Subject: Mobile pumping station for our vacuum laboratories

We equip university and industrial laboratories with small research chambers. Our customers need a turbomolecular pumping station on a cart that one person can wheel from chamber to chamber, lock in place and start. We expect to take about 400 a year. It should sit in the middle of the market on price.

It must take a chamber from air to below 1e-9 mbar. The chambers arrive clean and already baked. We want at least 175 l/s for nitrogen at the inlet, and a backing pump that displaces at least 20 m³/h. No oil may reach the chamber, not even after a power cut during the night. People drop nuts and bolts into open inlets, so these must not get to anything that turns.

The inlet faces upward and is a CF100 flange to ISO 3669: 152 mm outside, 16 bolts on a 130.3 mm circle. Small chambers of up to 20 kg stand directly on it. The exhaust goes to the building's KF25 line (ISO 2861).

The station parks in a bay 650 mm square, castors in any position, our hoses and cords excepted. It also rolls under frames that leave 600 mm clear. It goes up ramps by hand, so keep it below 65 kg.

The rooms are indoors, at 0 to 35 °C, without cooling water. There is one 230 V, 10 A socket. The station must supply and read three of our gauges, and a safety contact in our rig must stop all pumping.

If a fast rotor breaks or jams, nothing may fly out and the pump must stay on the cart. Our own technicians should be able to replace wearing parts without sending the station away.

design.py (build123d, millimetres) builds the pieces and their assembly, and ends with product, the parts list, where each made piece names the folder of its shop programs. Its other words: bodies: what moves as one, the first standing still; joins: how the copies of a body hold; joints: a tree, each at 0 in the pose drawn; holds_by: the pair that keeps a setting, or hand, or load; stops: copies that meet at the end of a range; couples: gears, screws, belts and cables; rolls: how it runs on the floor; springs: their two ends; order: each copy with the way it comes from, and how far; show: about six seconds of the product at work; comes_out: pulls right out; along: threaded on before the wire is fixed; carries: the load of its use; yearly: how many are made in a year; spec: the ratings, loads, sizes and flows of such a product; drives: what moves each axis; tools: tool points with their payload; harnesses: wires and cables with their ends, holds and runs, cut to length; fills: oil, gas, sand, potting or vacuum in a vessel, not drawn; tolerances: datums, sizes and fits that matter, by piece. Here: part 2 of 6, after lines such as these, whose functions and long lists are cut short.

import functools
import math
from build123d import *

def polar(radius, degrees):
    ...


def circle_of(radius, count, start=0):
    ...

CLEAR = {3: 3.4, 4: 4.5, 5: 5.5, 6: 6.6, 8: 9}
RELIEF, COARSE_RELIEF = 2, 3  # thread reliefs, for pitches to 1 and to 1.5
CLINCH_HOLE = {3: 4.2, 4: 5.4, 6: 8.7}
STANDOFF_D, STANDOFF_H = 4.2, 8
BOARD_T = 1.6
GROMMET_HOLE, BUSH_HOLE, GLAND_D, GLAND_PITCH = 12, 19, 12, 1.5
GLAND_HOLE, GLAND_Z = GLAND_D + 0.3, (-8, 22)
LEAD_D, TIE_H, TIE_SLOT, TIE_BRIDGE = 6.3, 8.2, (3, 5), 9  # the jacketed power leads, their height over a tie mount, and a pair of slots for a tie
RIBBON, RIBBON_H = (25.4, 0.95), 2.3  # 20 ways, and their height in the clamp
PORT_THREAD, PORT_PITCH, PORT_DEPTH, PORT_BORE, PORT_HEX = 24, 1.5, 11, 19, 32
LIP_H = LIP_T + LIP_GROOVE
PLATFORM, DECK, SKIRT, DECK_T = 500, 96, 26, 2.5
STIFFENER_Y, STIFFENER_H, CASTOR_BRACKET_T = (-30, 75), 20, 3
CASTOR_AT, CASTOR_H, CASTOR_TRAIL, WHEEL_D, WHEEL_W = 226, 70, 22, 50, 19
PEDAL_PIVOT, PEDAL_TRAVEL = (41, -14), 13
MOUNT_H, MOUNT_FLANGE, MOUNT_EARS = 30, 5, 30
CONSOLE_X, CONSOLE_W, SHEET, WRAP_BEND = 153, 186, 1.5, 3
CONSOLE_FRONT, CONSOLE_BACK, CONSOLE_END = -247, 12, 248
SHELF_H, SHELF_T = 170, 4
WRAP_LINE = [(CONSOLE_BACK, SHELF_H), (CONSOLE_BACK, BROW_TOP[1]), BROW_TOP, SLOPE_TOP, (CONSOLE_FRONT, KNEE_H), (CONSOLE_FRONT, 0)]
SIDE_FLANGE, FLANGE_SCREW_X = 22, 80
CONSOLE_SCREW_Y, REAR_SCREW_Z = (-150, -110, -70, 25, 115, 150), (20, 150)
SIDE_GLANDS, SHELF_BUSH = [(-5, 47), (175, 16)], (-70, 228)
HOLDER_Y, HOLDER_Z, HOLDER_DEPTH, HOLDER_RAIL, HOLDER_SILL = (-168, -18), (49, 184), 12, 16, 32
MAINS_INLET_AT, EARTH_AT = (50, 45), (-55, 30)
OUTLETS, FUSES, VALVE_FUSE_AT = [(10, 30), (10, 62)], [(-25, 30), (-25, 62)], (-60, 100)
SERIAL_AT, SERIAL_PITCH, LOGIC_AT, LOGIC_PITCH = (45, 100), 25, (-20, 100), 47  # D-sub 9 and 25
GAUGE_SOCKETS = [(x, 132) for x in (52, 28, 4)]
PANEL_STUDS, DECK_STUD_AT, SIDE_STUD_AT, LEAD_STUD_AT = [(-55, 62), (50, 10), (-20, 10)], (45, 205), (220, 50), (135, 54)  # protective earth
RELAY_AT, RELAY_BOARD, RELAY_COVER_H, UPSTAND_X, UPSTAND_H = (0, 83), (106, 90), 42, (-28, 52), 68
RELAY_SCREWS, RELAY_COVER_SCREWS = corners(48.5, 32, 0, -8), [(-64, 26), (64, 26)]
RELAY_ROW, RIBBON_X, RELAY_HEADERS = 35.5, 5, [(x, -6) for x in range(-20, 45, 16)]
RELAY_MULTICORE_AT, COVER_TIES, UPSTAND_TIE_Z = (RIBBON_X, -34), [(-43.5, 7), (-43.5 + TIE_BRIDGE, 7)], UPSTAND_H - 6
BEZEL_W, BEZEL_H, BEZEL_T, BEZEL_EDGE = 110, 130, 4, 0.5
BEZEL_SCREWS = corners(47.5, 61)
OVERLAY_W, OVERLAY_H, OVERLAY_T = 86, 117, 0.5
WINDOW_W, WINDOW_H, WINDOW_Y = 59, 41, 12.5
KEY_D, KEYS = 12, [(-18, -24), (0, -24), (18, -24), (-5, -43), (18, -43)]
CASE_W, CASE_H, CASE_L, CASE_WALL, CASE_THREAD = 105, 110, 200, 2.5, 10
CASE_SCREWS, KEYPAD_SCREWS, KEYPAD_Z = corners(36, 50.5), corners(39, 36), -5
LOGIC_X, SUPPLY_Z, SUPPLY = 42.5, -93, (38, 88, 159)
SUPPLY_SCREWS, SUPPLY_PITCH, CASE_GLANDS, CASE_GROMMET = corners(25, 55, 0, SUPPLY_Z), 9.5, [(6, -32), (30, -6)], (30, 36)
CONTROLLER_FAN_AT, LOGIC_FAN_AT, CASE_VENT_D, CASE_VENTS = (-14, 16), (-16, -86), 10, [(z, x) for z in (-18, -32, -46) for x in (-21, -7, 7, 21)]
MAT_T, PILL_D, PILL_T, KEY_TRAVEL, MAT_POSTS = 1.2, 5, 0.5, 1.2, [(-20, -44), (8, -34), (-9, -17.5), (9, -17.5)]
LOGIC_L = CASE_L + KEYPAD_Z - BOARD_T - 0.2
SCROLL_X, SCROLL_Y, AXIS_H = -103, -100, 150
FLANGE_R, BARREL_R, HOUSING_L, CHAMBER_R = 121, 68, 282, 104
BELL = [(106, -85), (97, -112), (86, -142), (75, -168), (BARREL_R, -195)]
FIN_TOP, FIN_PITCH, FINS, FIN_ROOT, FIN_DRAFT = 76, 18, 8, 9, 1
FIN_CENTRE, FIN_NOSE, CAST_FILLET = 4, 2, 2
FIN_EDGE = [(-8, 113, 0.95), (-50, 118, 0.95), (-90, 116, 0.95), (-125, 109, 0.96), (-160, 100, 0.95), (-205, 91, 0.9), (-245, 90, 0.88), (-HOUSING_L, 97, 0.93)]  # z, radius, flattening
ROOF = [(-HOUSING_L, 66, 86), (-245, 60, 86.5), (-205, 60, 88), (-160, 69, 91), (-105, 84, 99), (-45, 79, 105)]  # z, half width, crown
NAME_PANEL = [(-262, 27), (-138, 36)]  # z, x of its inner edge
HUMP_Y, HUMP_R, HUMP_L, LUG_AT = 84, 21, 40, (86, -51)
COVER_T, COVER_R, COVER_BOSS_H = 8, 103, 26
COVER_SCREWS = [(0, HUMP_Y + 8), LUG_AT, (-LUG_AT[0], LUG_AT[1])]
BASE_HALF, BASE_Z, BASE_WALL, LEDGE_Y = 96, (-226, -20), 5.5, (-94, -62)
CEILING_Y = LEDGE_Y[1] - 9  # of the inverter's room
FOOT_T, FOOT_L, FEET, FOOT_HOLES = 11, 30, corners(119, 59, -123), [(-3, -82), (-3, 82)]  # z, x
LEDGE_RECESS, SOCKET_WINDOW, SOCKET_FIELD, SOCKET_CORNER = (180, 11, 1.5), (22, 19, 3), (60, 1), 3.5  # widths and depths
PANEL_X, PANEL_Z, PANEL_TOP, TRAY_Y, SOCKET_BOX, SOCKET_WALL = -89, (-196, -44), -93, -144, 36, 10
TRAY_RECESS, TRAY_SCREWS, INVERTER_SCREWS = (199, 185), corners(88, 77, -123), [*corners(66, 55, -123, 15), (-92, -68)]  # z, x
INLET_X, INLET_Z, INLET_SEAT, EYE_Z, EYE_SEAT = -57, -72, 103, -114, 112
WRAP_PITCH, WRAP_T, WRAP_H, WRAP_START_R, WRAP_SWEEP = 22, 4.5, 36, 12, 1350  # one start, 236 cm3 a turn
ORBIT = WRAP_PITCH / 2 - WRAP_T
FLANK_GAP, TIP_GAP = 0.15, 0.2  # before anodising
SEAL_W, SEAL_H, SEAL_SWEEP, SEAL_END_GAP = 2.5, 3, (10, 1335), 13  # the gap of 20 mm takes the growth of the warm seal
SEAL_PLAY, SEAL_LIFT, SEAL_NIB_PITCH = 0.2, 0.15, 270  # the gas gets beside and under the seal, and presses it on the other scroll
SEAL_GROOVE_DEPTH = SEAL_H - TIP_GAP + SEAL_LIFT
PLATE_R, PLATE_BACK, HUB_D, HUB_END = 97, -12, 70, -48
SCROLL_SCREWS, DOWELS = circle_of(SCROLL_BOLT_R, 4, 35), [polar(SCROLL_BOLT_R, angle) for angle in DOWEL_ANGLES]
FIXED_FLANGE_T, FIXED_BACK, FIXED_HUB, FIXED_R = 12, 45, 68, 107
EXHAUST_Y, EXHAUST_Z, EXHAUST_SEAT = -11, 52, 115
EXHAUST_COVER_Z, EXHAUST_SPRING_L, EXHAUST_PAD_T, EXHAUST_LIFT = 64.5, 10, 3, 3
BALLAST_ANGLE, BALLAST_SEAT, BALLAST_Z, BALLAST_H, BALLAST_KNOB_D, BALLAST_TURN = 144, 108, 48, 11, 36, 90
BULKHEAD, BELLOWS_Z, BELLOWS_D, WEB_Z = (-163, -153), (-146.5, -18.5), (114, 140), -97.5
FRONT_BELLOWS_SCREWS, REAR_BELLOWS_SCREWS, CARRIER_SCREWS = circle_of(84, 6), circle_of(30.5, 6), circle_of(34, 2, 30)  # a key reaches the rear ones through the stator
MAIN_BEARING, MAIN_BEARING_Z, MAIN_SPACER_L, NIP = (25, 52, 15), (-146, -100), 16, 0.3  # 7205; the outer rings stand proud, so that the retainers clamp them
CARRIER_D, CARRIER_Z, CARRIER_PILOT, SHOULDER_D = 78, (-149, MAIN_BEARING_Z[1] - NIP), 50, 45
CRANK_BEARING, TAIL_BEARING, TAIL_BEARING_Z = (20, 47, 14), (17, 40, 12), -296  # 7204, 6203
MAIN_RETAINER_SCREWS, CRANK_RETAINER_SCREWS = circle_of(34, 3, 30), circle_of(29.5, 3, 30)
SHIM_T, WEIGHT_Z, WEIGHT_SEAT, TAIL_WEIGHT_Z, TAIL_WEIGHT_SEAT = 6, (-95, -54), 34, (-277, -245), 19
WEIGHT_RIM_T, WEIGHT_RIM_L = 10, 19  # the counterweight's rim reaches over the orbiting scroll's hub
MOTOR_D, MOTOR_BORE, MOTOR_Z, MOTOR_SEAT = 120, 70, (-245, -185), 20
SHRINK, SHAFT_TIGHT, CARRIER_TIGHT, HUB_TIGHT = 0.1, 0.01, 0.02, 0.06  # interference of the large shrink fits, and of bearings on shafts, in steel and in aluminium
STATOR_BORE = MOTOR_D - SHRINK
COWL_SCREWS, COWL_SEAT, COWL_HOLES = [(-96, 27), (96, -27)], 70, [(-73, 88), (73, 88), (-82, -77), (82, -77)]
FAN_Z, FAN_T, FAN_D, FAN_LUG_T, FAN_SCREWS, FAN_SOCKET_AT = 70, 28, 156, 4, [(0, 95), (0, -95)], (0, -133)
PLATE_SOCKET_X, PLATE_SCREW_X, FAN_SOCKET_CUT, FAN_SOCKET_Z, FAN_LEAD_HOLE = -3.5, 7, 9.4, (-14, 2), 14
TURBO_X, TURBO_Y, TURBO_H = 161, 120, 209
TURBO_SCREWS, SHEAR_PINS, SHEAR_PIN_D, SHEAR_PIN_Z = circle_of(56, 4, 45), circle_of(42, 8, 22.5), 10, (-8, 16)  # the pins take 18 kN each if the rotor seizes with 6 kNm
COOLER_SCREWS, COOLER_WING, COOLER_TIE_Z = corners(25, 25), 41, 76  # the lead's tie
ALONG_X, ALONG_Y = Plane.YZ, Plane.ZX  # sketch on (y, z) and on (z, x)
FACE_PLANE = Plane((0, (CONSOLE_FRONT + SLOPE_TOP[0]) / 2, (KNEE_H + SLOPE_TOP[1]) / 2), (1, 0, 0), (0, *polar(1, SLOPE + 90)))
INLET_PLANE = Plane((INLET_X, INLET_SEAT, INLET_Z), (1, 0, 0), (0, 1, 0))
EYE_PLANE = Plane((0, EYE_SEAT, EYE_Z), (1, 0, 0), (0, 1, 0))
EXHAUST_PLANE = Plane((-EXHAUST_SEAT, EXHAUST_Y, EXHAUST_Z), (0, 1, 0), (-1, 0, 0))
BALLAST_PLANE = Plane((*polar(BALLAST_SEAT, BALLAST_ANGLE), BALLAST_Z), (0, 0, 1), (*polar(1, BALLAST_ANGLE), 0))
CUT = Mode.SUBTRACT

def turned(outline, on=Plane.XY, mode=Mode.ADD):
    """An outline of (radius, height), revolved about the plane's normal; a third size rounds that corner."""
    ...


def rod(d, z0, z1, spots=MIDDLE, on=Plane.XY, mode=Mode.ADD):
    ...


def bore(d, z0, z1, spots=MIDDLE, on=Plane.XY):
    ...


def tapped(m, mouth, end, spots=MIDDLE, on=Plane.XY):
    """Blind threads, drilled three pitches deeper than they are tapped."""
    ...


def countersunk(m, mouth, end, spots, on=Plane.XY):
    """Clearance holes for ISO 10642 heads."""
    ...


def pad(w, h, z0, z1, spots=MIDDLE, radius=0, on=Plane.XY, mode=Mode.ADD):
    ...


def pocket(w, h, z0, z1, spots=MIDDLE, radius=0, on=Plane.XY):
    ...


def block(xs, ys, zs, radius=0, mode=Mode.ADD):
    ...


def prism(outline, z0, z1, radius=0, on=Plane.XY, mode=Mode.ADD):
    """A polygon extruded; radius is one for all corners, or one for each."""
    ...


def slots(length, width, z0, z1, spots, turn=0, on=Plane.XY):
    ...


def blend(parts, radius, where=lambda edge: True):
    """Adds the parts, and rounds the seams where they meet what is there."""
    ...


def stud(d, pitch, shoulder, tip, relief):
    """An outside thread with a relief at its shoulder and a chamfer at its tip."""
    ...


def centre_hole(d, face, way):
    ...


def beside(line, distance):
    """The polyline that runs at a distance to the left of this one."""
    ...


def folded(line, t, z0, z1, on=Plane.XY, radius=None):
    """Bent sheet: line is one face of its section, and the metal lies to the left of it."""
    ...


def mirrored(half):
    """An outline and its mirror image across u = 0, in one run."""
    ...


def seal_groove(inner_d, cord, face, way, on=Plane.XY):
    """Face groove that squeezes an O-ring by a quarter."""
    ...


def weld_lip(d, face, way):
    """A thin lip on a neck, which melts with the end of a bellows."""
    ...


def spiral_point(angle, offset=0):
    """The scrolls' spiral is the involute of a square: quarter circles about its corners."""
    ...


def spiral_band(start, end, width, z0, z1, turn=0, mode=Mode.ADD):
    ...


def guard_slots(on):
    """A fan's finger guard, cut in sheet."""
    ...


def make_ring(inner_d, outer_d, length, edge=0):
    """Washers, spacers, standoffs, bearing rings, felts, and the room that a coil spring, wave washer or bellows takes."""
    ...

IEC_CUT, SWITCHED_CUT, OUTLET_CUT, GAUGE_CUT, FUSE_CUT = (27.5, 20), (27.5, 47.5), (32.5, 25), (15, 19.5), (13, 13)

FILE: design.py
@functools.cache
def make_tie_mount():
    with BuildPart() as mount:
        pad(19, 19, 0, 1.5, radius=2)
        pad(8, 8, 1.5, 4.5)
        rod(LEAD_D + 2.4, -1.3, 1.3, [(TIE_H, 0)], ALONG_Y)  # the tie
        pad(4, 4, 12, 16)
        bore(LEAD_D, -5, 5, [(TIE_H, 0)], ALONG_Y)
    return mount.part


# ---- Cart
AXLE = (CASTOR_TRAIL, WHEEL_D / 2 - CASTOR_H)
MOUNTS = [(SCROLL_X + x, SCROLL_Y - z) for z, x in FEET]
MOUNT_SCREWS = [(x, y + side * MOUNT_EARS) for x, y in MOUNTS for side in (-1, 1)]
CONSOLE_SCREWS = [(side * FLANGE_SCREW_X, y) for side in (-1, 1) for y in CONSOLE_SCREW_Y]
REAR_SCREWS = [(side * FLANGE_SCREW_X, z) for side in (1, -1) for z in REAR_SCREW_Z]
JACK_SCREWS = [(x + side * pitch / 2, y) for (x, y), pitch in ((SERIAL_AT, SERIAL_PITCH), (LOGIC_AT, LOGIC_PITCH)) for side in (-1, 1)]


def make_platform():
    half, flat = PLATFORM / 2, PLATFORM / 2 - 2 * DECK_T
    under_console = lambda spots, at=(0, 0): [(CONSOLE_X + at[0] + x, at[1] + y) for x, y in spots]
    with BuildPart() as platform:
        for plane in (Plane.XZ, ALONG_X):
            folded(mirrored([(half, -SKIRT), (half, 0)]), DECK_T, -flat, flat, plane)
        for side in (-1, 1):  # the skirts run on to close the corners, under a bend relief
            block((-half, half), (side * half, side * (half - DECK_T)), (-SKIRT, -2 * DECK_T))
            block((side * half, side * (half - DECK_T)), (DECK_T + 0.5 - half, half - DECK_T - 0.5), (-SKIRT, -2 * DECK_T))
        bore(CLINCH_HOLE[6], -DECK_T, 0, MOUNT_SCREWS)
        bore(CLEAR[6], -DECK_T, 0, under_console(CONSOLE_SCREWS))
        bore(STANDOFF_D, -DECK_T, 0, under_console(RELAY_SCREWS, RELAY_AT))
        bore(CLINCH_HOLE[4], -DECK_T, 0, under_console(RELAY_COVER_SCREWS, RELAY_AT))
        bore(4, -DECK_T, 0, under_console([DECK_STUD_AT]))
    return platform.part


@functools.cache
def make_stiffener():
    half = PLATFORM / 2 - 3 * DECK_T
    with BuildPart() as stiffener:
        folded(mirrored([(-29, -DECK_T), (-15, -DECK_T), (-15, -STIFFENER_H)]), DECK_T, -half, half, ALONG_X)
    return stiffener.part


@functools.cache
def make_castor_bracket():
    rise = DECK - DECK_T - CASTOR_BRACKET_T - CASTOR_H
    with BuildPart() as bracket:
        folded([(CASTOR_AT + DECK_T - PLATFORM / 2, 0), (27, 0), (27, rise), (44, rise)], CASTOR_BRACKET_T, -18.5, 18.5, ALONG_X)
        bore(8.4, 0, CASTOR_BRACKET_T)
    return bracket.part


@functools.cache
def make_castor_head():
    with BuildPart() as head:
        turned([(0, -8.4), (8.5, -8.4), (8.5, -6.4), (6, -6.4), (6, -4), (18, -4), (18, -1.5), (16.5, 0), (4, 0), (4, 14), (3, 15), (0, 15)])
    return head.part


@functools.cache
def make_castor_fork():
    cheek = [(-12, -5), (-9, -20), (16, -51), (28, -53), (31, -32), (37, -23), (47, -20), (46, -9), (14, -7), (12, -5)]
    with BuildPart() as fork:
        turned([(6.1, -4.2), (18, -4.2), (18, -9), (15.5, -13), (13.5, -13), (16, -8.5), (16, -6.2), (6.1, -6.2)])  # ball race
        for side in (-1, 1):
            prism(cheek, side * 11, side * 13, [0, 10, 6, 6, 10, 6, 4, 3, 0, 0], Plane.XZ)
            rod(10, side * 13, side * 15.5, [AXLE], Plane.XZ)
            rod(6, side * 13, side * 14, [PEDAL_PIVOT], Plane.XZ)
        rod(6, -11, 11, [AXLE], Plane.XZ)
        rod(4, -11, 11, [PEDAL_PIVOT], Plane.XZ)
    return fork.part


@functools.cache
def make_castor_pedal():
    with BuildPart() as pedal:
        prism([(33, -10), (36, -18), (41, -21), (44, -28), (52, -30), (60, -39), (65, -37), (58, -26), (53, -9)], -10.8, 10.8, [0, 0, 0, 0, 6, 1.5, 1.5, 15, 4], Plane.XZ)
        bore(4.1, -11, 11, [PEDAL_PIVOT], Plane.XZ)
    return pedal.part


@functools.cache
def make_castor_wheel():
    with BuildPart() as wheel:
        rod(WHEEL_D, -WHEEL_W / 2, WHEEL_W / 2)
        fillet(wheel.edges().filter_by(GeomType.CIRCLE), 4)
        for side in (-1, 1):
            turned([(0, side * 6), (16, side * 6), (18.5, side * WHEEL_W / 2), (0, side * WHEEL_W / 2)], mode=CUT)
        rod(14, -10.8, 10.8)
        bore(6.2, -11, 11)
    return wheel.part


@functools.cache
def make_mount():
    with BuildPart() as mount:
        prism(mirrored([(0, -69), (24.5, 0), (0, 69)]), 0, MOUNT_FLANGE, [13, 22, 13, 22])
        fillet(mount.edges().group_by(Axis.Z)[-1], 1.5)
        turned([(0, MOUNT_FLANGE), (20.5, MOUNT_FLANGE), (17.5, 8), (14.5, MOUNT_H - 2), (13, MOUNT_H), (0, MOUNT_H)])
        bore(6, MOUNT_H - 12, MOUNT_H)
        bore(CLEAR[6], 0, MOUNT_FLANGE, [(0, -MOUNT_EARS), (0, MOUNT_EARS)])
    return mount.part


# ---- Console
def make_console_wrap():
    with BuildPart() as wrap:
        folded(WRAP_LINE, SHEET, -CONSOLE_W / 2, CONSOLE_W / 2, ALONG_X, WRAP_BEND)
        pocket(CASE_W + 1, CASE_H + 1, -SHEET, 0, radius=3, on=FACE_PLANE)
        bore(CLINCH_HOLE[3], -SHEET, 0, BEZEL_SCREWS, FACE_PLANE)
    return wrap.part


def console_side():
    """What both sides share, drawn as the right one."""
    outside, end, bend = CONSOLE_W / 2, CONSOLE_END - SHEET, 2 * SHEET
    *under_wrap, (front, _) = beside(WRAP_LINE, SHEET)
    with BuildPart() as side:
        prism([*under_wrap, (front, bend), (end - bend, bend), (end - bend, SHELF_H)], outside - SHEET, outside, [0, *[WRAP_BEND] * 4, 0, 0, 0], ALONG_X)
        folded([(outside - SIDE_FLANGE, 0), (outside, 0), (outside, 10)], SHEET, -front, 2 * bend - end, Plane.XZ)
        folded([(outside, end - 10), (outside, end), (outside - SIDE_FLANGE, end)], SHEET, 2 * bend, SHELF_H - SHELF_T - 0.5)
        bore(CLINCH_HOLE[6], 0, SHEET, [(FLANGE_SCREW_X, y) for y in CONSOLE_SCREW_Y])
        bore(CLINCH_HOLE[4], end - SHEET, end, [(z, FLANGE_SCREW_X) for z in REAR_SCREW_Z], ALONG_Y)
    return side.part


def make_right_side():
    blank = console_side()
    with BuildPart() as side:
        add(blank)
        bore(4, 0, CONSOLE_W, [SIDE_STUD_AT], ALONG_X)
        slots(50, 5, 0, CONSOLE_W, [(y, z) for y in range(-130, -10, 12) for z in (50, 220)], 90, ALONG_X)  # vents
    return side.part


def make_left_side():
    blank = mirror(console_side(), Plane.YZ)
    with BuildPart() as side:
        add(blank)
        bore(GLAND_HOLE, -CONSOLE_W, 0, SIDE_GLANDS, ALONG_X)
        bore(4, -CONSOLE_W, 0, [LEAD_STUD_AT], ALONG_X)
    return side.part


def make_shelf():
    x, y = TURBO_X - CONSOLE_X, TURBO_Y
    with BuildPart() as shelf:
        block((SHEET - CONSOLE_W / 2, CONSOLE_W / 2 - SHEET), (CONSOLE_BACK - SHEET, CONSOLE_END), (0, SHELF_T))
        bore(CLEAR[8], 0, SHELF_T, [(x + u, y + v) for u, v in TURBO_SCREWS])
        bore(SHEAR_PIN_D + 0.3, 0, SHELF_T, [(x + u, y + v) for u, v in SHEAR_PINS])
        bore(52, 0, SHELF_T, [(x, y)])  # the oil cartridge comes out through here
        bore(BUSH_HOLE, 0, SHELF_T, [SHELF_BUSH])
    return shelf.part


def make_manual_holder():
    (front, back), (low, high), bend = HOLDER_Y, HOLDER_Z, 2 * SHEET
    with BuildPart() as holder:
        folded([(0, back), (-HOLDER_DEPTH, back), (-HOLDER_DEPTH, front), (0, front)], SHEET, low + bend, high)
        folded([(-HOLDER_DEPTH, low + 10), (-HOLDER_DEPTH, low), (0, low)], SHEET, -front - bend - 1, bend + 1 - back, Plane.XZ)
        pocket(back - front - 2 * HOLDER_RAIL, 2 * (high - low - HOLDER_SILL), -HOLDER_DEPTH, 0, [((front + back) / 2, high)], 2, ALONG_X)
    return holder.part


def make_manual_case():
    with BuildPart() as case:
        block((-10.2, 0), (-71, 71), (0, 125))
        chamfer(case.edges().filter_by(Axis.Y), 1)
    return case.part


def make_rear_panel():
    with BuildPart() as panel:
        block((-CONSOLE_W / 2, CONSOLE_W / 2), (0.5, SHELF_H - SHELF_T - 0.5), (-SHEET, 0), 2)
        for cut, spots in ((SWITCHED_CUT, [MAINS_INLET_AT]), (OUTLET_CUT, OUTLETS), (FUSE_CUT, [*FUSES, VALVE_FUSE_AT]), (GAUGE_CUT, GAUGE_SOCKETS)):
            pocket(*cut, -SHEET, 0, spots, 1)
        for spot, pitch in ((SERIAL_AT, SERIAL_PITCH), (LOGIC_AT, LOGIC_PITCH)):
            pocket(pitch - 4.5, 11.4, -SHEET, 0, [spot], 2)  # D-sub, mounted from behind
            slots(pitch + CLEAR[3], CLEAR[3], -SHEET, 0, [spot])
        slots(28, 4, -SHEET, 0, [(x, 135) for x in range(-62, -15, 9)], 90)  # vents
        bore(CLEAR[4], -SHEET, 0, REAR_SCREWS)
        bore(CLEAR[5], -SHEET, 0, [EARTH_AT])
        bore(4, -SHEET, 0, PANEL_STUDS)
    return panel.part


def tie_slots(spots):
    return sorted({(x + side * TIE_BRIDGE / 2, y) for x, y in spots for side in (-1, 1)})


def make_relay_cover():  # over the board's mains half; the mains leads are tied to its top, the signal leads to its upstand
    inside, rear = RELAY_BOARD[0] / 2 + 2, RELAY_BOARD[1] / 2
    with BuildPart() as cover:
        folded(mirrored([(-inside - 15, 0), (-inside, 0), (-inside, RELAY_COVER_H)]), SHEET, -rear, 0, Plane.XZ)
        folded([(-2 * SHEET, UPSTAND_H), (-2 * SHEET, RELAY_COVER_H), (10, RELAY_COVER_H)], SHEET, *UPSTAND_X, ALONG_X)
        pocket(*TIE_SLOT, RELAY_COVER_H, RELAY_COVER_H + SHEET, tie_slots(COVER_TIES), 1)
        pocket(*TIE_SLOT, SHEET, 2 * SHEET, tie_slots((x, UPSTAND_TIE_Z) for x, _ in RELAY_HEADERS), 1, Plane.XZ)
        bore(CLEAR[4], 0, SHEET, RELAY_COVER_SCREWS)
    return cover.part


def make_relay_board():
    with BuildPart() as board:
        pad(*RELAY_BOARD, 0, BOARD_T, radius=2)
        bore(3.2, 0, BOARD_T, RELAY_SCREWS)
    return board.part


# ---- Controller
def make_bezel():
    with BuildPart() as bezel:
        pad(BEZEL_W, BEZEL_H, 0, BEZEL_T, radius=2)
        chamfer(bezel.edges().group_by(Axis.Z)[-1], BEZEL_EDGE)
        pocket(OVERLAY_W + 0.4, OVERLAY_H + 0.4, BEZEL_T - OVERLAY_T, BEZEL_T, radius=2.2)
        pocket(WINDOW_W + 0.8, WINDOW_H + 0.8, 0, BEZEL_T, [(0, WINDOW_Y)], 1.6)
        bore(KEY_D + 0.8, 0, BEZEL_T, KEYS)
        rod(6, KEYPAD_Z, 0, KEYPAD_SCREWS)  # posts
        bore(2.3, KEYPAD_Z, BEZEL_T, KEYPAD_SCREWS)
        bore(CLEAR[3], 0, BEZEL_T, BEZEL_SCREWS)
        countersunk(3, BEZEL_T - OVERLAY_T, 0, CASE_SCREWS)
    return bezel.part


def make_overlay():
    with BuildPart() as overlay:
        pad(OVERLAY_W, OVERLAY_H, 0, OVERLAY_T, radius=2)
        pocket(WINDOW_W, WINDOW_H, 0, OVERLAY_T, [(0, WINDOW_Y)], 1.5)
        bore(KEY_D + 1, 0, OVERLAY_T, KEYS)
    return overlay.part


def make_key_mat():
    top, r, seat = BEZEL_T + 1 - KEYPAD_Z, KEY_D / 2, KEY_TRAVEL + PILL_T
    with BuildPart() as mat:
        block((-27, 27), (-51.5, -15), (0, MAT_T), 4)
        for spot in KEYS:  # each key snaps over on a sloping web of 0.55
            turned([(0, MAT_T), (r + 2.4, MAT_T), (r, 4), (r, top, 0.8), (0, top)], Plane((*spot, 0)))
            turned([(0, 0), (r + 1.8, 0), (r + 1.8, 1.05), (r - 0.3, 3.5), (PILL_D / 2, 3.5), (PILL_D / 2, seat), (0, seat)], Plane((*spot, 0)), CUT)
        rod(3, MAT_T, -KEYPAD_Z, MAT_POSTS)  # the bezel holds the mat down by these
        pocket(60, 1.5, 0, 0.3, [(0, y) for y in sorted({y for _, y in KEYS})])  # air ways
    return mat.part


@functools.cache
def make_contact_pill():
    with BuildPart() as pill:
        rod(PILL_D, 0, PILL_T)
    return pill.part


def make_display():
    with BuildPart() as display:
        pad(WINDOW_W + 9, WINDOW_H + 8, 0, -KEYPAD_Z - 0.2)
        pad(WINDOW_W, WINDOW_H, -KEYPAD_Z - 0.2, BEZEL_T - 1 - KEYPAD_Z, radius=1)
    return display.part


def make_keypad_board():
    with BuildPart() as board:
        prism(mirrored([(29, -51.5), (29, -44), (44, -44), (44, 44)]), 0, BOARD_T, 1.5)
        bore(3.2, 0, BOARD_T, KEYPAD_SCREWS)
    return board.part


def make_controller_case():
    inner_h = CASE_H - 2 * CASE_WALL
    with BuildPart() as case:
        with BuildSketch():
            RectangleRounded(CASE_W, CASE_H, 4)
            RectangleRounded(CASE_W - 2 * CASE_WALL, inner_h, 1.5, mode=CUT)
            with Locations(*CASE_SCREWS):  # screw ports
                Circle(4)
                Circle(1.25, mode=CUT)
            with Locations(*((x, y - math.copysign(2.5, y)) for x, y in CASE_SCREWS)):
                Rectangle(1.3, 5, mode=CUT)
            with Locations((LOGIC_X + BOARD_T / 2, 0)):  # card slots
                Rectangle(BOARD_T + 0.3, inner_h + 2.4, mode=CUT)
        extrude(amount=-CASE_L)
        bore(3, 0, -CASE_THREAD, CASE_SCREWS)
        bore(3, -CASE_L, CASE_THREAD - CASE_L, CASE_SCREWS)
        countersunk(3, -CASE_W / 2, CASE_WALL - CASE_W / 2, SUPPLY_SCREWS, ALONG_X)
        bore(CASE_VENT_D, -CASE_H / 2, CASE_H / 2, CASE_VENTS, ALONG_Y)
    return case.part


def make_controller_back():
    with BuildPart() as back:
        pad(CASE_W, CASE_H, -SHEET, 0, radius=4)
        guard_slots(Plane((*CONTROLLER_FAN_AT, -SHEET)))  # it keeps the wires out of the fan
        bore(CLEAR[4], -SHEET, 0, COOLER_SCREWS, Plane((*CONTROLLER_FAN_AT, 0)))
        bore(CLEAR[3], -SHEET, 0, CASE_SCREWS)
        bore(GLAND_HOLE, -SHEET, 0, CASE_GLANDS)
        bore(GROMMET_HOLE, -SHEET, 0, [CASE_GROMMET])
        pocket(RIBBON[0] + 6, 2 * (CASE_WALL + 2 * RIBBON_H), -SHEET, 0, [(RIBBON_X, -CASE_H / 2)], 2)  # the ribbon's notch
    return back.part


def make_logic_board():
    with BuildPart() as board:
        pad(CASE_H - 2 * CASE_WALL + 2, LOGIC_L, 0, BOARD_T, radius=1)
    return board.part


def make_power_supply():
    high, wide, long = SUPPLY
    with BuildPart() as supply:
        block((0, high), (-wide / 2, wide / 2), (SUPPLY_Z - long / 2, SUPPLY_Z + long / 2))
        block((16, high), (-wide / 2, wide / 2), (SUPPLY_Z - long / 2, SUPPLY_Z - long / 2 + 15), mode=CUT)
        rod(6.5, 16, 19, [(SUPPLY_PITCH * k, SUPPLY_Z - long / 2 + 7) for k in range(-3, 4)], ALONG_X)  # terminals
        pocket(64, 4, high - 1, high, [(0, SUPPLY_Z + 10 * k) for k in range(-5, 7)], on=ALONG_X)  # vents
        bore(3, 0, 5, SUPPLY_SCREWS, ALONG_X)
    return supply.part


# ---- Scroll pump
def drafted_plate(outline, level, root, draft, across, nose=0):
    """A fin or rib: a plan outline at a height, thinning by its draft toward both sides (across) or toward +z; nose rounds its free edges."""
    reach = 135
    tip = root / 2 - reach * math.tan(math.radians(draft))
    with BuildPart() as plate:
        extrude(outline.moved(Pos(0, level - root, 0)), 2 * root, dir=(0, 1, 0))
        if across:
            prism(mirrored([(0, level - root / 2), (reach, level - tip), (reach, level + tip), (0, level + root / 2)]), -2 * HOUSING_L, reach, mode=Mode.INTERSECT)
        else:
            prism([(level - root / 2, 0), (level + root / 2, 0), (level + tip, reach), (level - tip, reach)], -reach, reach, on=ALONG_X, mode=Mode.INTERSECT)
        if nose:
            flanks = plate.faces().filter_by(lambda face: abs(face.normal_at().Y) > 0.9)
            fillet([edge for edge in flanks.edges() if edge.bounding_box().size.Z > 0.01 and edge.bounding_box().size.X > 0.01], nose)
    return plate.part


def housing_fin(level):
    edge = [(z, math.sqrt(r * r - (flat * (level - FIN_CENTRE)) ** 2)) for z, r, flat in FIN_EDGE]
    with BuildSketch(ALONG_Y) as plan:
        with BuildLine():
            for side in (-1, 1):
                Spline(*[(z, side * x) for z, x in edge])
            for z, x in (edge[0], edge[-1]):
                Line((z, -x), (z, x))
        make_face()
    return drafted_plate(plan.sketch.face(), level, FIN_ROOT, FIN_DRAFT, True, FIN_NOSE)


@functools.cache
def housing_bell():
    with BuildPart() as bell:
        with BuildSketch(Plane((0, 0, 0), (0, -1, 0), (-1, 0, 0))):
            with BuildLine():
                cone = Line((FLANGE_R - 2, -12), BELL[0])
                Spline(*BELL, tangents=(cone % 1, (0, -1)))
                Polyline(BELL[-1], (BARREL_R, -HOUSING_L), (0, -HOUSING_L), (0, 0), (FLANGE_R, 0), (FLANGE_R, -7), cone @ 0)
            make_face()
        revolve()
    return bell.part


def drawn_block(ys, zs, half, radius=0):
    """A block across the housing's parting, with draft toward both sides."""
    with BuildPart() as side:
        with BuildSketch(ALONG_X):
            Polygon((ys[0], zs[0]), (ys[1], zs[0]), (ys[1], zs[1]), (ys[0], zs[1]), align=None)
        extrude(amount=half, taper=FIN_DRAFT)
        if radius:
            fillet(side.edges().filter_by(lambda edge: edge.center().X > 1), radius)
        mirror(about=ALONG_X)
    return side.part


def ears(x, y, r, z, lean=0):
    """The section of a pair of round lugs, joined across the parting; half of it, on a plane that leans toward its tip."""
    with BuildSketch(Plane.XY.offset(z).rotated((0, lean, 0)), mode=Mode.PRIVATE) as section:
        with BuildLine():
            tip = CenterArc((x, y), r, FIN_DRAFT - 90, 180 - 2 * FIN_DRAFT)
            high = r + x * math.tan(math.radians(FIN_DRAFT))
            Polyline(tip @ 1, (0, y + high), (0, y - high), tip @ 0)
        make_face()
    return section.sketch


def housing_lugs():
    """The lugs of the lower cover screws, and the hand grips in front of them."""
    halves = [loft([ears(*LUG_AT, r, -HOUSING_L), ears(*LUG_AT, r, length - HOUSING_L, FIN_DRAFT)]) for r, length in ((10.5, 7.5), (7, 20))]
    halves.append(loft([ears(77, -54, 12, -255, -FIN_DRAFT), ears(52, -58, 8, -200, FIN_DRAFT)]))
    return [half + mirror(half, ALONG_X) for half in halves]

def housing_base():
    """The skirt that holds the inverter, with its ledge and feet."""
    (back, front), under = BASE_Z, -AXIS_H - 10
    ledge, skirt = drawn_block(LEDGE_Y, (back - 5, front + 2), BASE_HALF + 4, 9), drawn_block((under - 10, LEDGE_Y[1] - 10), (back - 1, front + 1), BASE_HALF, 8)
    sole = drawn_block((under, FOOT_T + 4 - AXIS_H), (back - 2 * FOOT_L, front + 2 * FOOT_L), BASE_HALF + 1)
    feet = [(front + FOOT_L + 2, 0), (front + FOOT_L, BASE_HALF - 10), (front + 8, BASE_HALF - 1), (front - 15, BASE_HALF - 1), (back - 8, 82), (back - FOOT_L, 73), (back - FOOT_L - 2, 0)]
    radii = [0, 8, 8, 0, 8, 8, 0]
    with BuildPart() as base:
        add(sole)
        prism([*feet, *((z, -x) for z, x in feet[-2:0:-1])], under, 0, radii + radii[-2:0:-1], ALONG_Y, Mode.INTERSECT)
        blend([skirt], CAST_FILLET)
        blend([ledge], 3)
        split(bisect_by=ALONG_Y.offset(-AXIS_H))
        for side in (-1, 1):
            with BuildSketch(Plane((side * (BASE_HALF + 4), sum(LEDGE_Y) / 2, sum(BASE_Z) / 2), (0, 0, 1), (-side, 0, 0))):
                RectangleRounded(*LEDGE_RECESS[:2], 4)
            extrude(amount=LEDGE_RECESS[2], taper=55, mode=CUT)
    return base.part


def housing_roof():
    (back, inner), (front, outer) = NAME_PANEL
    with BuildPart() as roof:
        for z, half, crown in ROOF:
            with BuildSketch(Plane.XY.offset(z)):
                with BuildLine():
                    ThreePointArc((-half, FIN_TOP + 2), (0, crown), (half, FIN_TOP + 2))
                    Line((half, FIN_TOP + 2), (-half, FIN_TOP + 2))
                make_face()
        whole = loft()
        with BuildPart(mode=CUT):  # two sunk panels, open toward the sides
            for side in (-1, 1):
                prism([(back, side * inner), (front, side * outer), (front + 3, side * 90), (back - 3, side * 90)], FIN_TOP + 2.5, FIN_TOP + 40, [12, 12, 0, 0], ALONG_Y)
            add(whole.moved(Pos(0, -0.8)), mode=CUT)
    return roof.part


def inlet_boss():
    """It runs on to the parting, so that it draws."""
    with BuildPart() as boss:
        for r, rise in ((19.5, 2), (27, -28)):
            with BuildSketch(Plane(INLET_PLANE.offset(rise).location * Rot(0, -2, 0))):
                with BuildLine():
                    nose = CenterArc((0, 0), r, 92, 176)
                    Polyline(nose @ 1, (-INLET_X, -r - 2), (-INLET_X, r + 2), nose @ 0)
                make_face()
        loft()
    return boss.part


def housing_hump():
    """It covers the top screw of the end cover."""
    with BuildPart() as hump:
        with BuildSketch(Plane((0, HUMP_Y, -HOUSING_L), (0, -1, 0), (-1, 0, 0))):
            with BuildLine():
                Polyline((0, HUMP_L + 22), (0, 0), (HUMP_R, 0), (HUMP_R, HUMP_L))
                TangentArc((HUMP_R, HUMP_L), (0, HUMP_L + 22), tangent=(0, 1))
            make_face()
        revolve(axis=Axis((0, HUMP_Y, 0), (0, 0, 1)))
    return hump.part


@functools.cache
def housing_body():
    """The outside of the casting, which parts at x = 0."""
    top_fin, *fins = (housing_fin(FIN_TOP - k * FIN_PITCH) for k in range(FINS))
    bell, roof, hump, base, bosses = housing_bell(), housing_roof(), housing_hump(), housing_base(), [inlet_boss(), *housing_lugs()]
    as_cast = lambda edge: edge.center().Z > 0.1 - HOUSING_L
    with BuildPart() as top:
        add([roof, top_fin])
        blend([hump], 3, lambda edge: as_cast(edge) and edge.center().Y > FIN_TOP)
    with BuildPart() as body:
        add(bell)
        block((-51, 51), (0, FIN_TOP), (-HOUSING_L, WEB_Z))  # webs in the deepest gaps between the fins
        block((-63, 63), (LEDGE_Y[1] - 4, 0), (-210, WEB_Z))
        blend([top.part], CAST_FILLET, lambda edge: as_cast(edge) and edge.center().Y < FIN_TOP)
        blend([base], CAST_FILLET)
        blend(fins, CAST_FILLET, as_cast)
        turned([(0, 0), (13, 0), (18, -7, 10), (30, -20), (0, -20)], EYE_PLANE)
        block((-SOCKET_BOX, SOCKET_BOX), (-AXIS_H, -110), (BASE_Z[1] - 5, 0))  # box for the fan's socket
        add(bosses)
    return body.part


def base_room(flare=0):
    """The inverter's room and the control panel's opening; flare carries them on out of the casting."""
    (back, front), inside, low = BASE_Z, BASE_HALF - BASE_WALL, -AXIS_H
    near, far, bell = front - BASE_WALL, back + BASE_WALL, housing_bell()
    outline = [(near, 68), (near - 15, 68), (near - 15, inside), (far + 15, inside), (far + 15, 68), (far, 68)]
    with BuildPart() as room:
        with BuildSketch(ALONG_Y.offset(low)) as plan:
            Polygon(*outline, *((z, -x) for z, x in outline[::-1]), align=None)
            fillet(plan.vertices(), 5)
        extrude(plan.sketch, CEILING_Y - low, taper=FIN_DRAFT)
        fillet(room.faces().sort_by(Axis.Y)[-1].edges(), 3)
        if flare:
            extrude(plan.sketch, -flare)
        block((-BASE_HALF, 2 - inside), (low - flare, PANEL_TOP), PANEL_Z)
        add(bell, mode=CUT)
        fillet(room.edges(Select.NEW), CAST_FILLET)
        with BuildSketch(Plane.XY.offset(near - 4)) as hollow:  # the socket box is cored out up to the chamber's wall
            with Locations((0, FAN_SOCKET_AT[1] - 8)):
                Rectangle(2 * (SOCKET_BOX - BASE_WALL), SOCKET_BOX, align=(Align.CENTER, Align.MIN))
            Circle(FLANGE_R - 4, mode=CUT)
            fillet(hollow.vertices(), 4)
        extrude(amount=4 - near - SOCKET_WALL, taper=3)
        fillet(room.faces().sort_by(Axis.Z)[-1].edges(), CAST_FILLET)
    return room.part


# Radius and z of the cored faces: the vacuum chamber, and the room behind the bulkhead
CHAMBER = [(CHAMBER_R - 2, -18), (98, -85, 20), (86, -112, 40), (77.5, BULKHEAD[1] + 2, 3)]
MOTOR_CHAMBER = [(62, BULKHEAD[0] - 2, 4), (MOTOR_D / 2 - 2, -182)]
BELLOWS_SEAT_R, SCREW_SEAT_R, MOUTH_Z, SCROLL_SEAL, BULKHEAD_SEAL = 73, 38, -14, 211, 80  # the mouth is bored to clear the orbiting plate
MOTOR_LEAD_AT, MOTOR_LEAD_HOLE, MOTOR_CLIP_AT, FOOT_SLOT, FOOT_GAP = (-175, 0), 12, (-175, 54), 7, 45


def make_scroll_housing():
    body, room = housing_body(), base_room()
    (behind, wall), (back, front) = BULKHEAD, BASE_Z
    with BuildPart() as cuts:
        add(room)
        turned([(0, 0), (CHAMBER_R, 0), (CHAMBER_R, MOUTH_Z), (CHAMBER[0][0], MOUTH_Z), *CHAMBER, (BELLOWS_SEAT_R, CHAMBER[-1][1]), (BELLOWS_SEAT_R, wall),
                (CARRIER_PILOT / 2, wall), (CARRIER_PILOT / 2, behind), (SCREW_SEAT_R, behind), (SCREW_SEAT_R, MOTOR_CHAMBER[0][1]), *MOTOR_CHAMBER,
                (MOTOR_CHAMBER[-1][0], MOTOR_Z[1]), (STATOR_BORE / 2, MOTOR_Z[1]), (STATOR_BORE / 2, -HOUSING_L), (0, -HOUSING_L)])
        pad(*TRAY_RECESS, -AXIS_H, TRAY_Y, [(sum(BASE_Z) / 2, 0)], 6, ALONG_Y)
        block((-FOOT_GAP, FOOT_GAP), (-AXIS_H, -FLANGE_R), (0, FOOT_L))
        block((-BASE_HALF, BASE_HALF), (FOOT_T - AXIS_H, -FLANGE_R), (back - 4, -HOUSING_L))  # the feet's seats
        for side in (-1, 1):
            block((side * (FOOT_GAP - 7), side * FLANGE_R), (FOOT_T - AXIS_H, -FLANGE_R), (front + 4, FOOT_L), 7)
        with BuildSketch(ALONG_Y.offset(-AXIS_H)):
            with Locations(*[(z + math.copysign(10, z - sum(BASE_Z) / 2), x) for z, x in FEET]):
                SlotCenterToCenter(20, FOOT_SLOT)
        extrude(amount=FOOT_T)
    with BuildPart() as housing:
        add(body)
        add(cuts.part, mode=CUT)
        seal_groove(SCROLL_SEAL, 2.5, 0, -1)
        turned([(0, 5), (20, 5), (20, 0), (PORT_THREAD / 2, 0), (PORT_THREAD / 2, -PORT_DEPTH - 0.5), ((PORT_THREAD - PORT_PITCH) / 2, -PORT_DEPTH - 0.5), ((PORT_THREAD - PORT_PITCH) / 2, STRAINER_Z),
                (PORT_BORE / 2, STRAINER_Z), (PORT_BORE / 2, -40), (0, -40)], INLET_PLANE, CUT)
        tapped(8, 0, -15, on=EYE_PLANE)
        tapped(6, 0, -15, SCROLL_SCREWS)
        bore(5, 0, -11, DOWELS)
        seal_groove(BULKHEAD_SEAL, 2, wall, -1)
        bore(CLEAR[5], *BULKHEAD, REAR_BELLOWS_SCREWS)
        tapped(6, -HOUSING_L, 14 - HOUSING_L, COVER_SCREWS)
        tapped(4, TRAY_Y, TRAY_Y + 10, TRAY_SCREWS, ALONG_Y)
        bore(MOTOR_LEAD_HOLE, -90, -50, [MOTOR_LEAD_AT], ALONG_Y)
        tapped(5, CEILING_Y, CEILING_Y + 10, [MOTOR_CLIP_AT], ALONG_Y)
        bore(CLEAR[4], -AXIS_H, FOOT_T - AXIS_H, FOOT_HOLES, ALONG_Y)
        pocket(SOCKET_FIELD[0], 2 * (AXIS_H - FLANGE_R - 1), -SOCKET_FIELD[1], 0, [(0, -AXIS_H)], SOCKET_CORNER)  # it leaves a rib at each corner of the box
        pocket(*SOCKET_WINDOW[:2], -SOCKET_WINDOW[2], 0, [FAN_SOCKET_AT], SOCKET_CORNER)
        bore(FAN_LEAD_HOLE, -SOCKET_WALL - 1, 0, [(PLATE_SOCKET_X, FAN_SOCKET_AT[1])])
        bore(3, -SOCKET_WALL - 1, 0, [(PLATE_SCREW_X, FAN_SOCKET_AT[1])])
    return housing.part


@functools.cache
def end_cover_casting():
    with BuildPart() as cover:
        with BuildSketch() as outline:
            with Locations((0, FIN_CENTRE)):
                Circle(COVER_R)
            Polygon(*mirrored([(110, -56), (110, 77), (0, 87)]), align=None, mode=Mode.INTERSECT)
            Circle(BARREL_R)
            with Locations(*COVER_SCREWS[1:]):
                Circle(13)
            with Locations((0, HUMP_Y)):
                Circle(HUMP_R + 1)
            fillet(outline.vertices(), 4)
        extrude(amount=-COVER_T)
        with BuildSketch() as windows:  # the cooling air leaves through these
            with Locations((0, FIN_CENTRE)):
                Circle(COVER_R - 7)
            Circle(BARREL_R, mode=CUT)
            with Locations((0, 22)):
                Rectangle(2 * COVER_R, 100, mode=Mode.INTERSECT)
            Rectangle(64, 2 * COVER_R, mode=CUT)
            fillet(windows.vertices(), 3)
        extrude(amount=-COVER_T, mode=CUT)
        draft(cover.faces().filter_by(Plane.XY, reverse=True), Plane.XY, -2)
        turned([(0, -COVER_BOSS_H), (28, -COVER_BOSS_H, 4), (33, -COVER_T, 5), (40, -COVER_T), (40, -1), (0, -1)])  # bearing boss
    return cover.part


def make_end_cover():
    seat, casting = TAIL_BEARING_Z + HOUSING_L, end_cover_casting()
    with BuildPart() as cover:
        add(casting)
        turned([(53, 0), (STATOR_BORE / 2 - 0.03, 0), (STATOR_BORE / 2 - 0.03, 2.5), (STATOR_BORE / 2 - 0.5, 3), (54, 3)])  # spigot
        bore(TAIL_BEARING[1], seat - 1, 0)
        bore(32, seat - 4, seat)
        bore(CLEAR[6], -COVER_T, 0, COVER_SCREWS)
    return cover.part


KEY, ROTOR_KEY, TAIL_KEY = (10, 8, 32, 5), (6, 6, 40, 3.5), (6, 6, 20, 3.5)  # DIN 6885: width, height, length, depth in the shaft
CRANK_END = HUB_END + 2 * CRANK_BEARING[2]
LOCK_THREAD_Z, CRANK_CENTRES = (MAIN_BEARING_Z[0] - 14, MAIN_BEARING_Z[0]), 4
# Diameter, from, to: the ground seats of the main bearings, the motor's rotor and the tail bearing
CRANK_SEATS = [(MAIN_BEARING[0] + SHAFT_TIGHT, LOCK_THREAD_Z[1] + COARSE_RELIEF, MAIN_BEARING_Z[1]), (MOTOR_SEAT - 0.01, *MOTOR_Z),
               (TAIL_BEARING[0] + SHAFT_TIGHT, TAIL_BEARING_Z - 1, TAIL_BEARING_Z + TAIL_BEARING[2])]
WEIGHT_SEATS = [(WEIGHT_SEAT - 0.03, *WEIGHT_Z), (TAIL_WEIGHT_SEAT - 0.03, TAIL_BEARING_Z + TAIL_BEARING[2], MOTOR_Z[0])]  # ground too
KEYWAYS = [(KEY, WEIGHT_SEAT, WEIGHT_Z, -1), (ROTOR_KEY, MOTOR_SEAT, MOTOR_Z, 1), (TAIL_KEY, TAIL_WEIGHT_SEAT, TAIL_WEIGHT_Z, 1)]


def make_crankshaft():
    steps = [(38, MAIN_BEARING_Z[1], WEIGHT_Z[0]), (22.8, MOTOR_Z[1], LOCK_THREAD_Z[0])]
    with BuildPart() as shaft:
        for d, z0, z1 in steps + CRANK_SEATS + WEIGHT_SEATS:
            rod(d, z0, z1)
        stud(MAIN_BEARING[0], 1.5, CRANK_SEATS[0][1], LOCK_THREAD_Z[0], COARSE_RELIEF)
        rod(CRANK_BEARING[0], WEIGHT_Z[1], CRANK_END - 0.5, [(0, ORBIT)])
        ends = shaft.edges().filter_by(GeomType.CIRCLE).sort_by(Axis.Z)
        chamfer([ends[0], ends[-1]], 0.8)
        centre_hole(CRANK_CENTRES, CRANK_SEATS[-1][1], 1)
        centre_hole(CRANK_CENTRES, CRANK_END - 0.5, -1)
        tapped(6, CRANK_END, CRANK_END - 14, [(0, ORBIT)])
        for (width, _, length, depth), d, zs, side in KEYWAYS:
            with BuildSketch(ALONG_Y.offset(side * (d / 2 - depth))):
                with Locations((sum(zs) / 2, 0)):
                    SlotOverall(length, width)
            extrude(amount=side * depth, mode=CUT)
    return shaft.part


WEIGHT_HUB_WALL, SET_SCREW_AT = 8, 5


def counterweight(seat_d, radius, length, key, rim=0):
    width, height, _, depth = key
    with BuildPart() as weight:
        with BuildSketch() as outline:
            Circle(radius)
            Rectangle(2 * radius, radius, align=(Align.CENTER, Align.MIN), mode=CUT)
            Circle(seat_d / 2 + WEIGHT_HUB_WALL)
            fillet(outline.vertices().filter_by(lambda v: abs(v.X) < radius - 1), 10)
        extrude(amount=length + rim)
        if rim:
            bore(2 * (radius - WEIGHT_RIM_T), length, length + rim)
        bore(seat_d, 0, length)
        block((-width / 2, width / 2), (depth - height - seat_d / 2 - 0.3, 0), (0, length), mode=CUT)
        bore(6, 0, radius, [(SET_SCREW_AT, 0)], ALONG_Y)
    return weight.part


def make_counterweight():  # 26 kg mm
    return counterweight(WEIGHT_SEAT, 48, WEIGHT_Z[1] - WEIGHT_Z[0], KEY, WEIGHT_RIM_L)


def make_tail_weight():  # 5.7 kg mm, on the crank's side
    return counterweight(TAIL_WEIGHT_SEAT, 34, TAIL_WEIGHT_Z[1] - TAIL_WEIGHT_Z[0], TAIL_KEY)


def make_bearing_carrier():  # crankshaft, bellows and orbiting scroll come out with it
    (back, front), end, pilot, seat = CARRIER_Z, BULKHEAD[0] + 1, (CARRIER_PILOT - 0.02) / 2, (MAIN_BEARING[1] - CARRIER_TIGHT) / 2
    with BuildPart() as carrier:
        turned([(SHOULDER_D / 2, end), (pilot - 0.8, end), (pilot, end + 1.5), (pilot, back), (CARRIER_D / 2, back), (CARRIER_D / 2, front),
                (seat + 0.5, front), (seat, front - 1), (seat, MAIN_BEARING_Z[0]), (SHOULDER_D / 2, MAIN_BEARING_Z[0])])
        tapped(4, front, front - 9, MAIN_RETAINER_SCREWS)
        tapped(5, back, back + 12.5, REAR_BELLOWS_SCREWS)
        tapped(3, back, back + 7.5, CARRIER_SCREWS)
    return carrier.part


def make_inner_spacer():
    return make_ring(MAIN_BEARING[0] + 0.1, 32, MAIN_SPACER_L)


def make_outer_spacer():
    return make_ring(44, MAIN_BEARING[1] - 0.1, MAIN_SPACER_L)


def make_crank_shim():  # ground to set the tip gap
    return make_ring(CRANK_BEARING[0] + 0.1, 27, SHIM_T)


def make_crank_cap():
    return make_ring(CLEAR[6], 27, 4)


def retainer(inner_d, outer_d, screws):
    with BuildPart() as plate:
        rod(outer_d, 0, 4)
        bore(inner_d, 0, 4)
        countersunk(4, 4, 0, screws)
    return plate.part


def make_main_retainer():
    return retainer(45, 82, MAIN_RETAINER_SCREWS)


def make_crank_retainer():
    return retainer(40, HUB_D + 2, CRANK_RETAINER_SCREWS)


BELLOWS_SEAL, BELLOWS_SPIGOT = 124, 112


def make_scroll_bellows():
    return make_ring(*BELLOWS_D, BELLOWS_Z[1] - BELLOWS_Z[0])


def make_front_bellows_flange():
    t = PLATE_BACK - BELLOWS_Z[1]
    with BuildPart() as flange:
        rod(179, LIP_H, t)
        weld_lip(BELLOWS_D[1], 0, 1)
        bore(BELLOWS_SPIGOT, 0, t)
        seal_groove(BELLOWS_SEAL, 2, t, -1)
        bore(CLEAR[4], 0, t, FRONT_BELLOWS_SCREWS)
    return flange.part


def make_rear_bellows_flange():
    t, lip = CARRIER_Z[0] - BULKHEAD[1], BELLOWS_Z[0] - BULKHEAD[1]
    with BuildPart() as flange:
        rod(BELLOWS_D[1], 0, t)
        weld_lip(BELLOWS_D[1], lip, -1)
        bore(BELLOWS_SPIGOT, t, lip)
        bore(CARRIER_PILOT + 0.1, 0, t)
        bore(CLEAR[5], 0, t, REAR_BELLOWS_SCREWS)
        countersunk(3, 0, t, CARRIER_SCREWS)
    return flange.part


PLUG_THREAD, PLUG_SEAT, PLUG_PILOT, PLUG_THREAD_Z, PLUG_CORD = 15, -7, 10, (3.1, 6.7), 1
GAS_NOTCH = (60, polar(121, 112))  # diameter, centre


def make_orbiting_scroll():
    face, tip, seat = -TIP_GAP, WRAP_H - TIP_GAP, (CRANK_BEARING[1] - HUB_TIGHT) / 2
    with BuildPart() as scroll:
        turned([(0, face), (PLATE_R, face), (PLATE_R, -7), (90, PLATE_BACK), (BELLOWS_SPIGOT / 2 - 0.03, PLATE_BACK), (BELLOWS_SPIGOT / 2 - 0.03, PLATE_BACK - 3), (HUB_D / 2 + 3, PLATE_BACK - 3),
                (HUB_D / 2, PLATE_BACK - 6), (HUB_D / 2, HUB_END + NIP), (seat, HUB_END + NIP), (seat, CRANK_END), (19.5, CRANK_END), (19.5, CRANK_END + 5), (0, CRANK_END + 5)])
        spiral_band(0, WRAP_SWEEP, WRAP_T - 2 * FLANK_GAP, face, tip, 180)
        spiral_band(*SEAL_SWEEP, SEAL_W, tip - SEAL_GROOVE_DEPTH, tip, 180, CUT)
        bore(GAS_NOTCH[0], PLATE_BACK, face, GAS_NOTCH[1:])  # the gas enters past this notch
        bore(PLUG_PILOT + 0.3, CRANK_END, face)
        bore(PLUG_THREAD - 1, PLUG_SEAT, face)
        bore(PLUG_THREAD, PLUG_SEAT + 1.6, face)
        tapped(4, PLATE_BACK, PLATE_BACK + 7, FRONT_BELLOWS_SCREWS)
        tapped(4, HUB_END, HUB_END + 9, CRANK_RETAINER_SCREWS)
    return scroll.part


def make_scroll_plug():
    nose = PLUG_THREAD / 2 - 0.6
    with BuildPart() as plug:
        turned([(0, -2), (PLUG_PILOT / 2, -2), (PLUG_PILOT / 2, 0), (nose, 0), (nose, PLUG_THREAD_Z[0] - 0.6), *((PLUG_THREAD / 2, z) for z in PLUG_THREAD_Z), (0, PLUG_THREAD_Z[1])])
        seal_groove(PLUG_PILOT, PLUG_CORD, 0, 1)
        bore(2.5, 3.5, -PLUG_SEAT, circle_of(3.5, 2))  # for a pin spanner
    return plug.part


@functools.cache
def make_tip_seal():
    start, end = SEAL_SWEEP[0], SEAL_SWEEP[1] - SEAL_END_GAP
    with BuildPart() as seal:
        spiral_band(start, end, SEAL_W - SEAL_PLAY, 0, SEAL_H)
        rod(SEAL_W, 0, SEAL_H, [spiral_point(angle) for angle in range(start + 45, end, SEAL_NIB_PITCH)])  # nibs keep it in its groove while the scroll is fitted
    return seal.part


SPOT_FACE, EXHAUST_THREAD_Z, LEVER_SLOT = 0.5, FIXED_BACK + EXHAUST_PAD_T + EXHAUST_SPRING_L, (12, 2, 3)  # the slot's width, depth, corners
BALLAST_DUCT, BALLAST_JET_R = 6, 51
FIN_BOSS_R, FIN_BOSSES = 88, [(54, 5), (90, 3.5)]  # angle and radius of the round bosses on the fins
PORT_BOSSES = [(EXHAUST_PLANE, 17, 0, 22), (BALLAST_PLANE, 14, 0, 16)]  # seat, radius, depths


def port_boss(plane, radius, start, end, floor):
    """A boss, or the rib that a passage runs in, between two depths behind a port's seat."""
    upright, drop = Plane(plane.origin, Vector(0, 0, 1).cross(plane.z_dir), plane.z_dir), floor - plane.origin.Z
    with BuildPart() as boss:
        with BuildSketch(upright.offset(-start)):
            with BuildLine():
                crown = CenterArc((0, 0), radius, 2, 176)
                foot = (radius - drop * math.sin(math.radians(2))) / math.cos(math.radians(2))
                Polyline(crown @ 1, (-foot, drop), (foot, drop), crown @ 0)
            make_face()
        extrude(amount=start - end - 3)
        split(bisect_by=Plane(upright.offset(-end).location * Rot(2, 0, 0)))
    return boss.part


@functools.cache
def fixed_scroll_casting():
    flange, root = FIXED_FLANGE_T + SPOT_FACE, FIXED_BACK - 5
    bosses = [port_boss(*sizes, flange) for sizes in PORT_BOSSES]
    ribs = [port_boss(EXHAUST_PLANE, 11, 19, EXHAUST_SEAT - 6, root), port_boss(BALLAST_PLANE, 7.5, 12, BALLAST_SEAT - 20, root)]
    with BuildPart() as fin:
        prism(mirrored([(2.6, FIXED_BACK), (1.8, FIXED_HUB - 2)]), 0, FIXED_R, on=ALONG_X)
        prism([(42, FIXED_BACK), (101, FIXED_BACK), (97, FIXED_HUB - 2), (62, FIXED_HUB - 2)], -5, 5, [0, 0, 4, 10], Plane.XZ, Mode.INTERSECT)  # it stops short of the hub
    with BuildPart() as hub:
        turned([(0, root), (25.2, root), (24, FIXED_HUB), (0, FIXED_HUB)])
        blend(ribs, 3, lambda edge: edge.center().Z > root + 0.1)
    with BuildPart() as casting:
        turned([(0, 0), (FLANGE_R - 0.5, 0), (FLANGE_R - 0.5, flange), (FIXED_R + 0.5, flange, CAST_FILLET), (FIXED_R - 0.5, FIXED_BACK, 3), (0, FIXED_BACK)])
        add([fin.part.rotate(Axis.Z, angle) for angle in range(-126, 109, 18) if angle != -18])  # a cowl post stands in for one fin
        add([Solid.make_cone(r + 0.8, r, FIXED_HUB - 2 - FIXED_BACK, Plane((*polar(FIN_BOSS_R, side * angle), FIXED_BACK), (*polar(1, side * angle), 0))) for angle, r in FIN_BOSSES for side in (-1, 1)])
        back = casting.faces().filter_by_position(Axis.Z, FIXED_BACK - 0.01, FIXED_BACK + 0.01)[0]
        fillet([edge for wire in back.inner_wires() for edge in wire.edges()], CAST_FILLET)
        blend([hub.part], CAST_FILLET)
        blend([Solid.make_cone(6.7, 6, COWL_SEAT - root, Plane((*spot, root))) for spot in COWL_SCREWS], CAST_FILLET)
        add(bosses)
    return casting.part
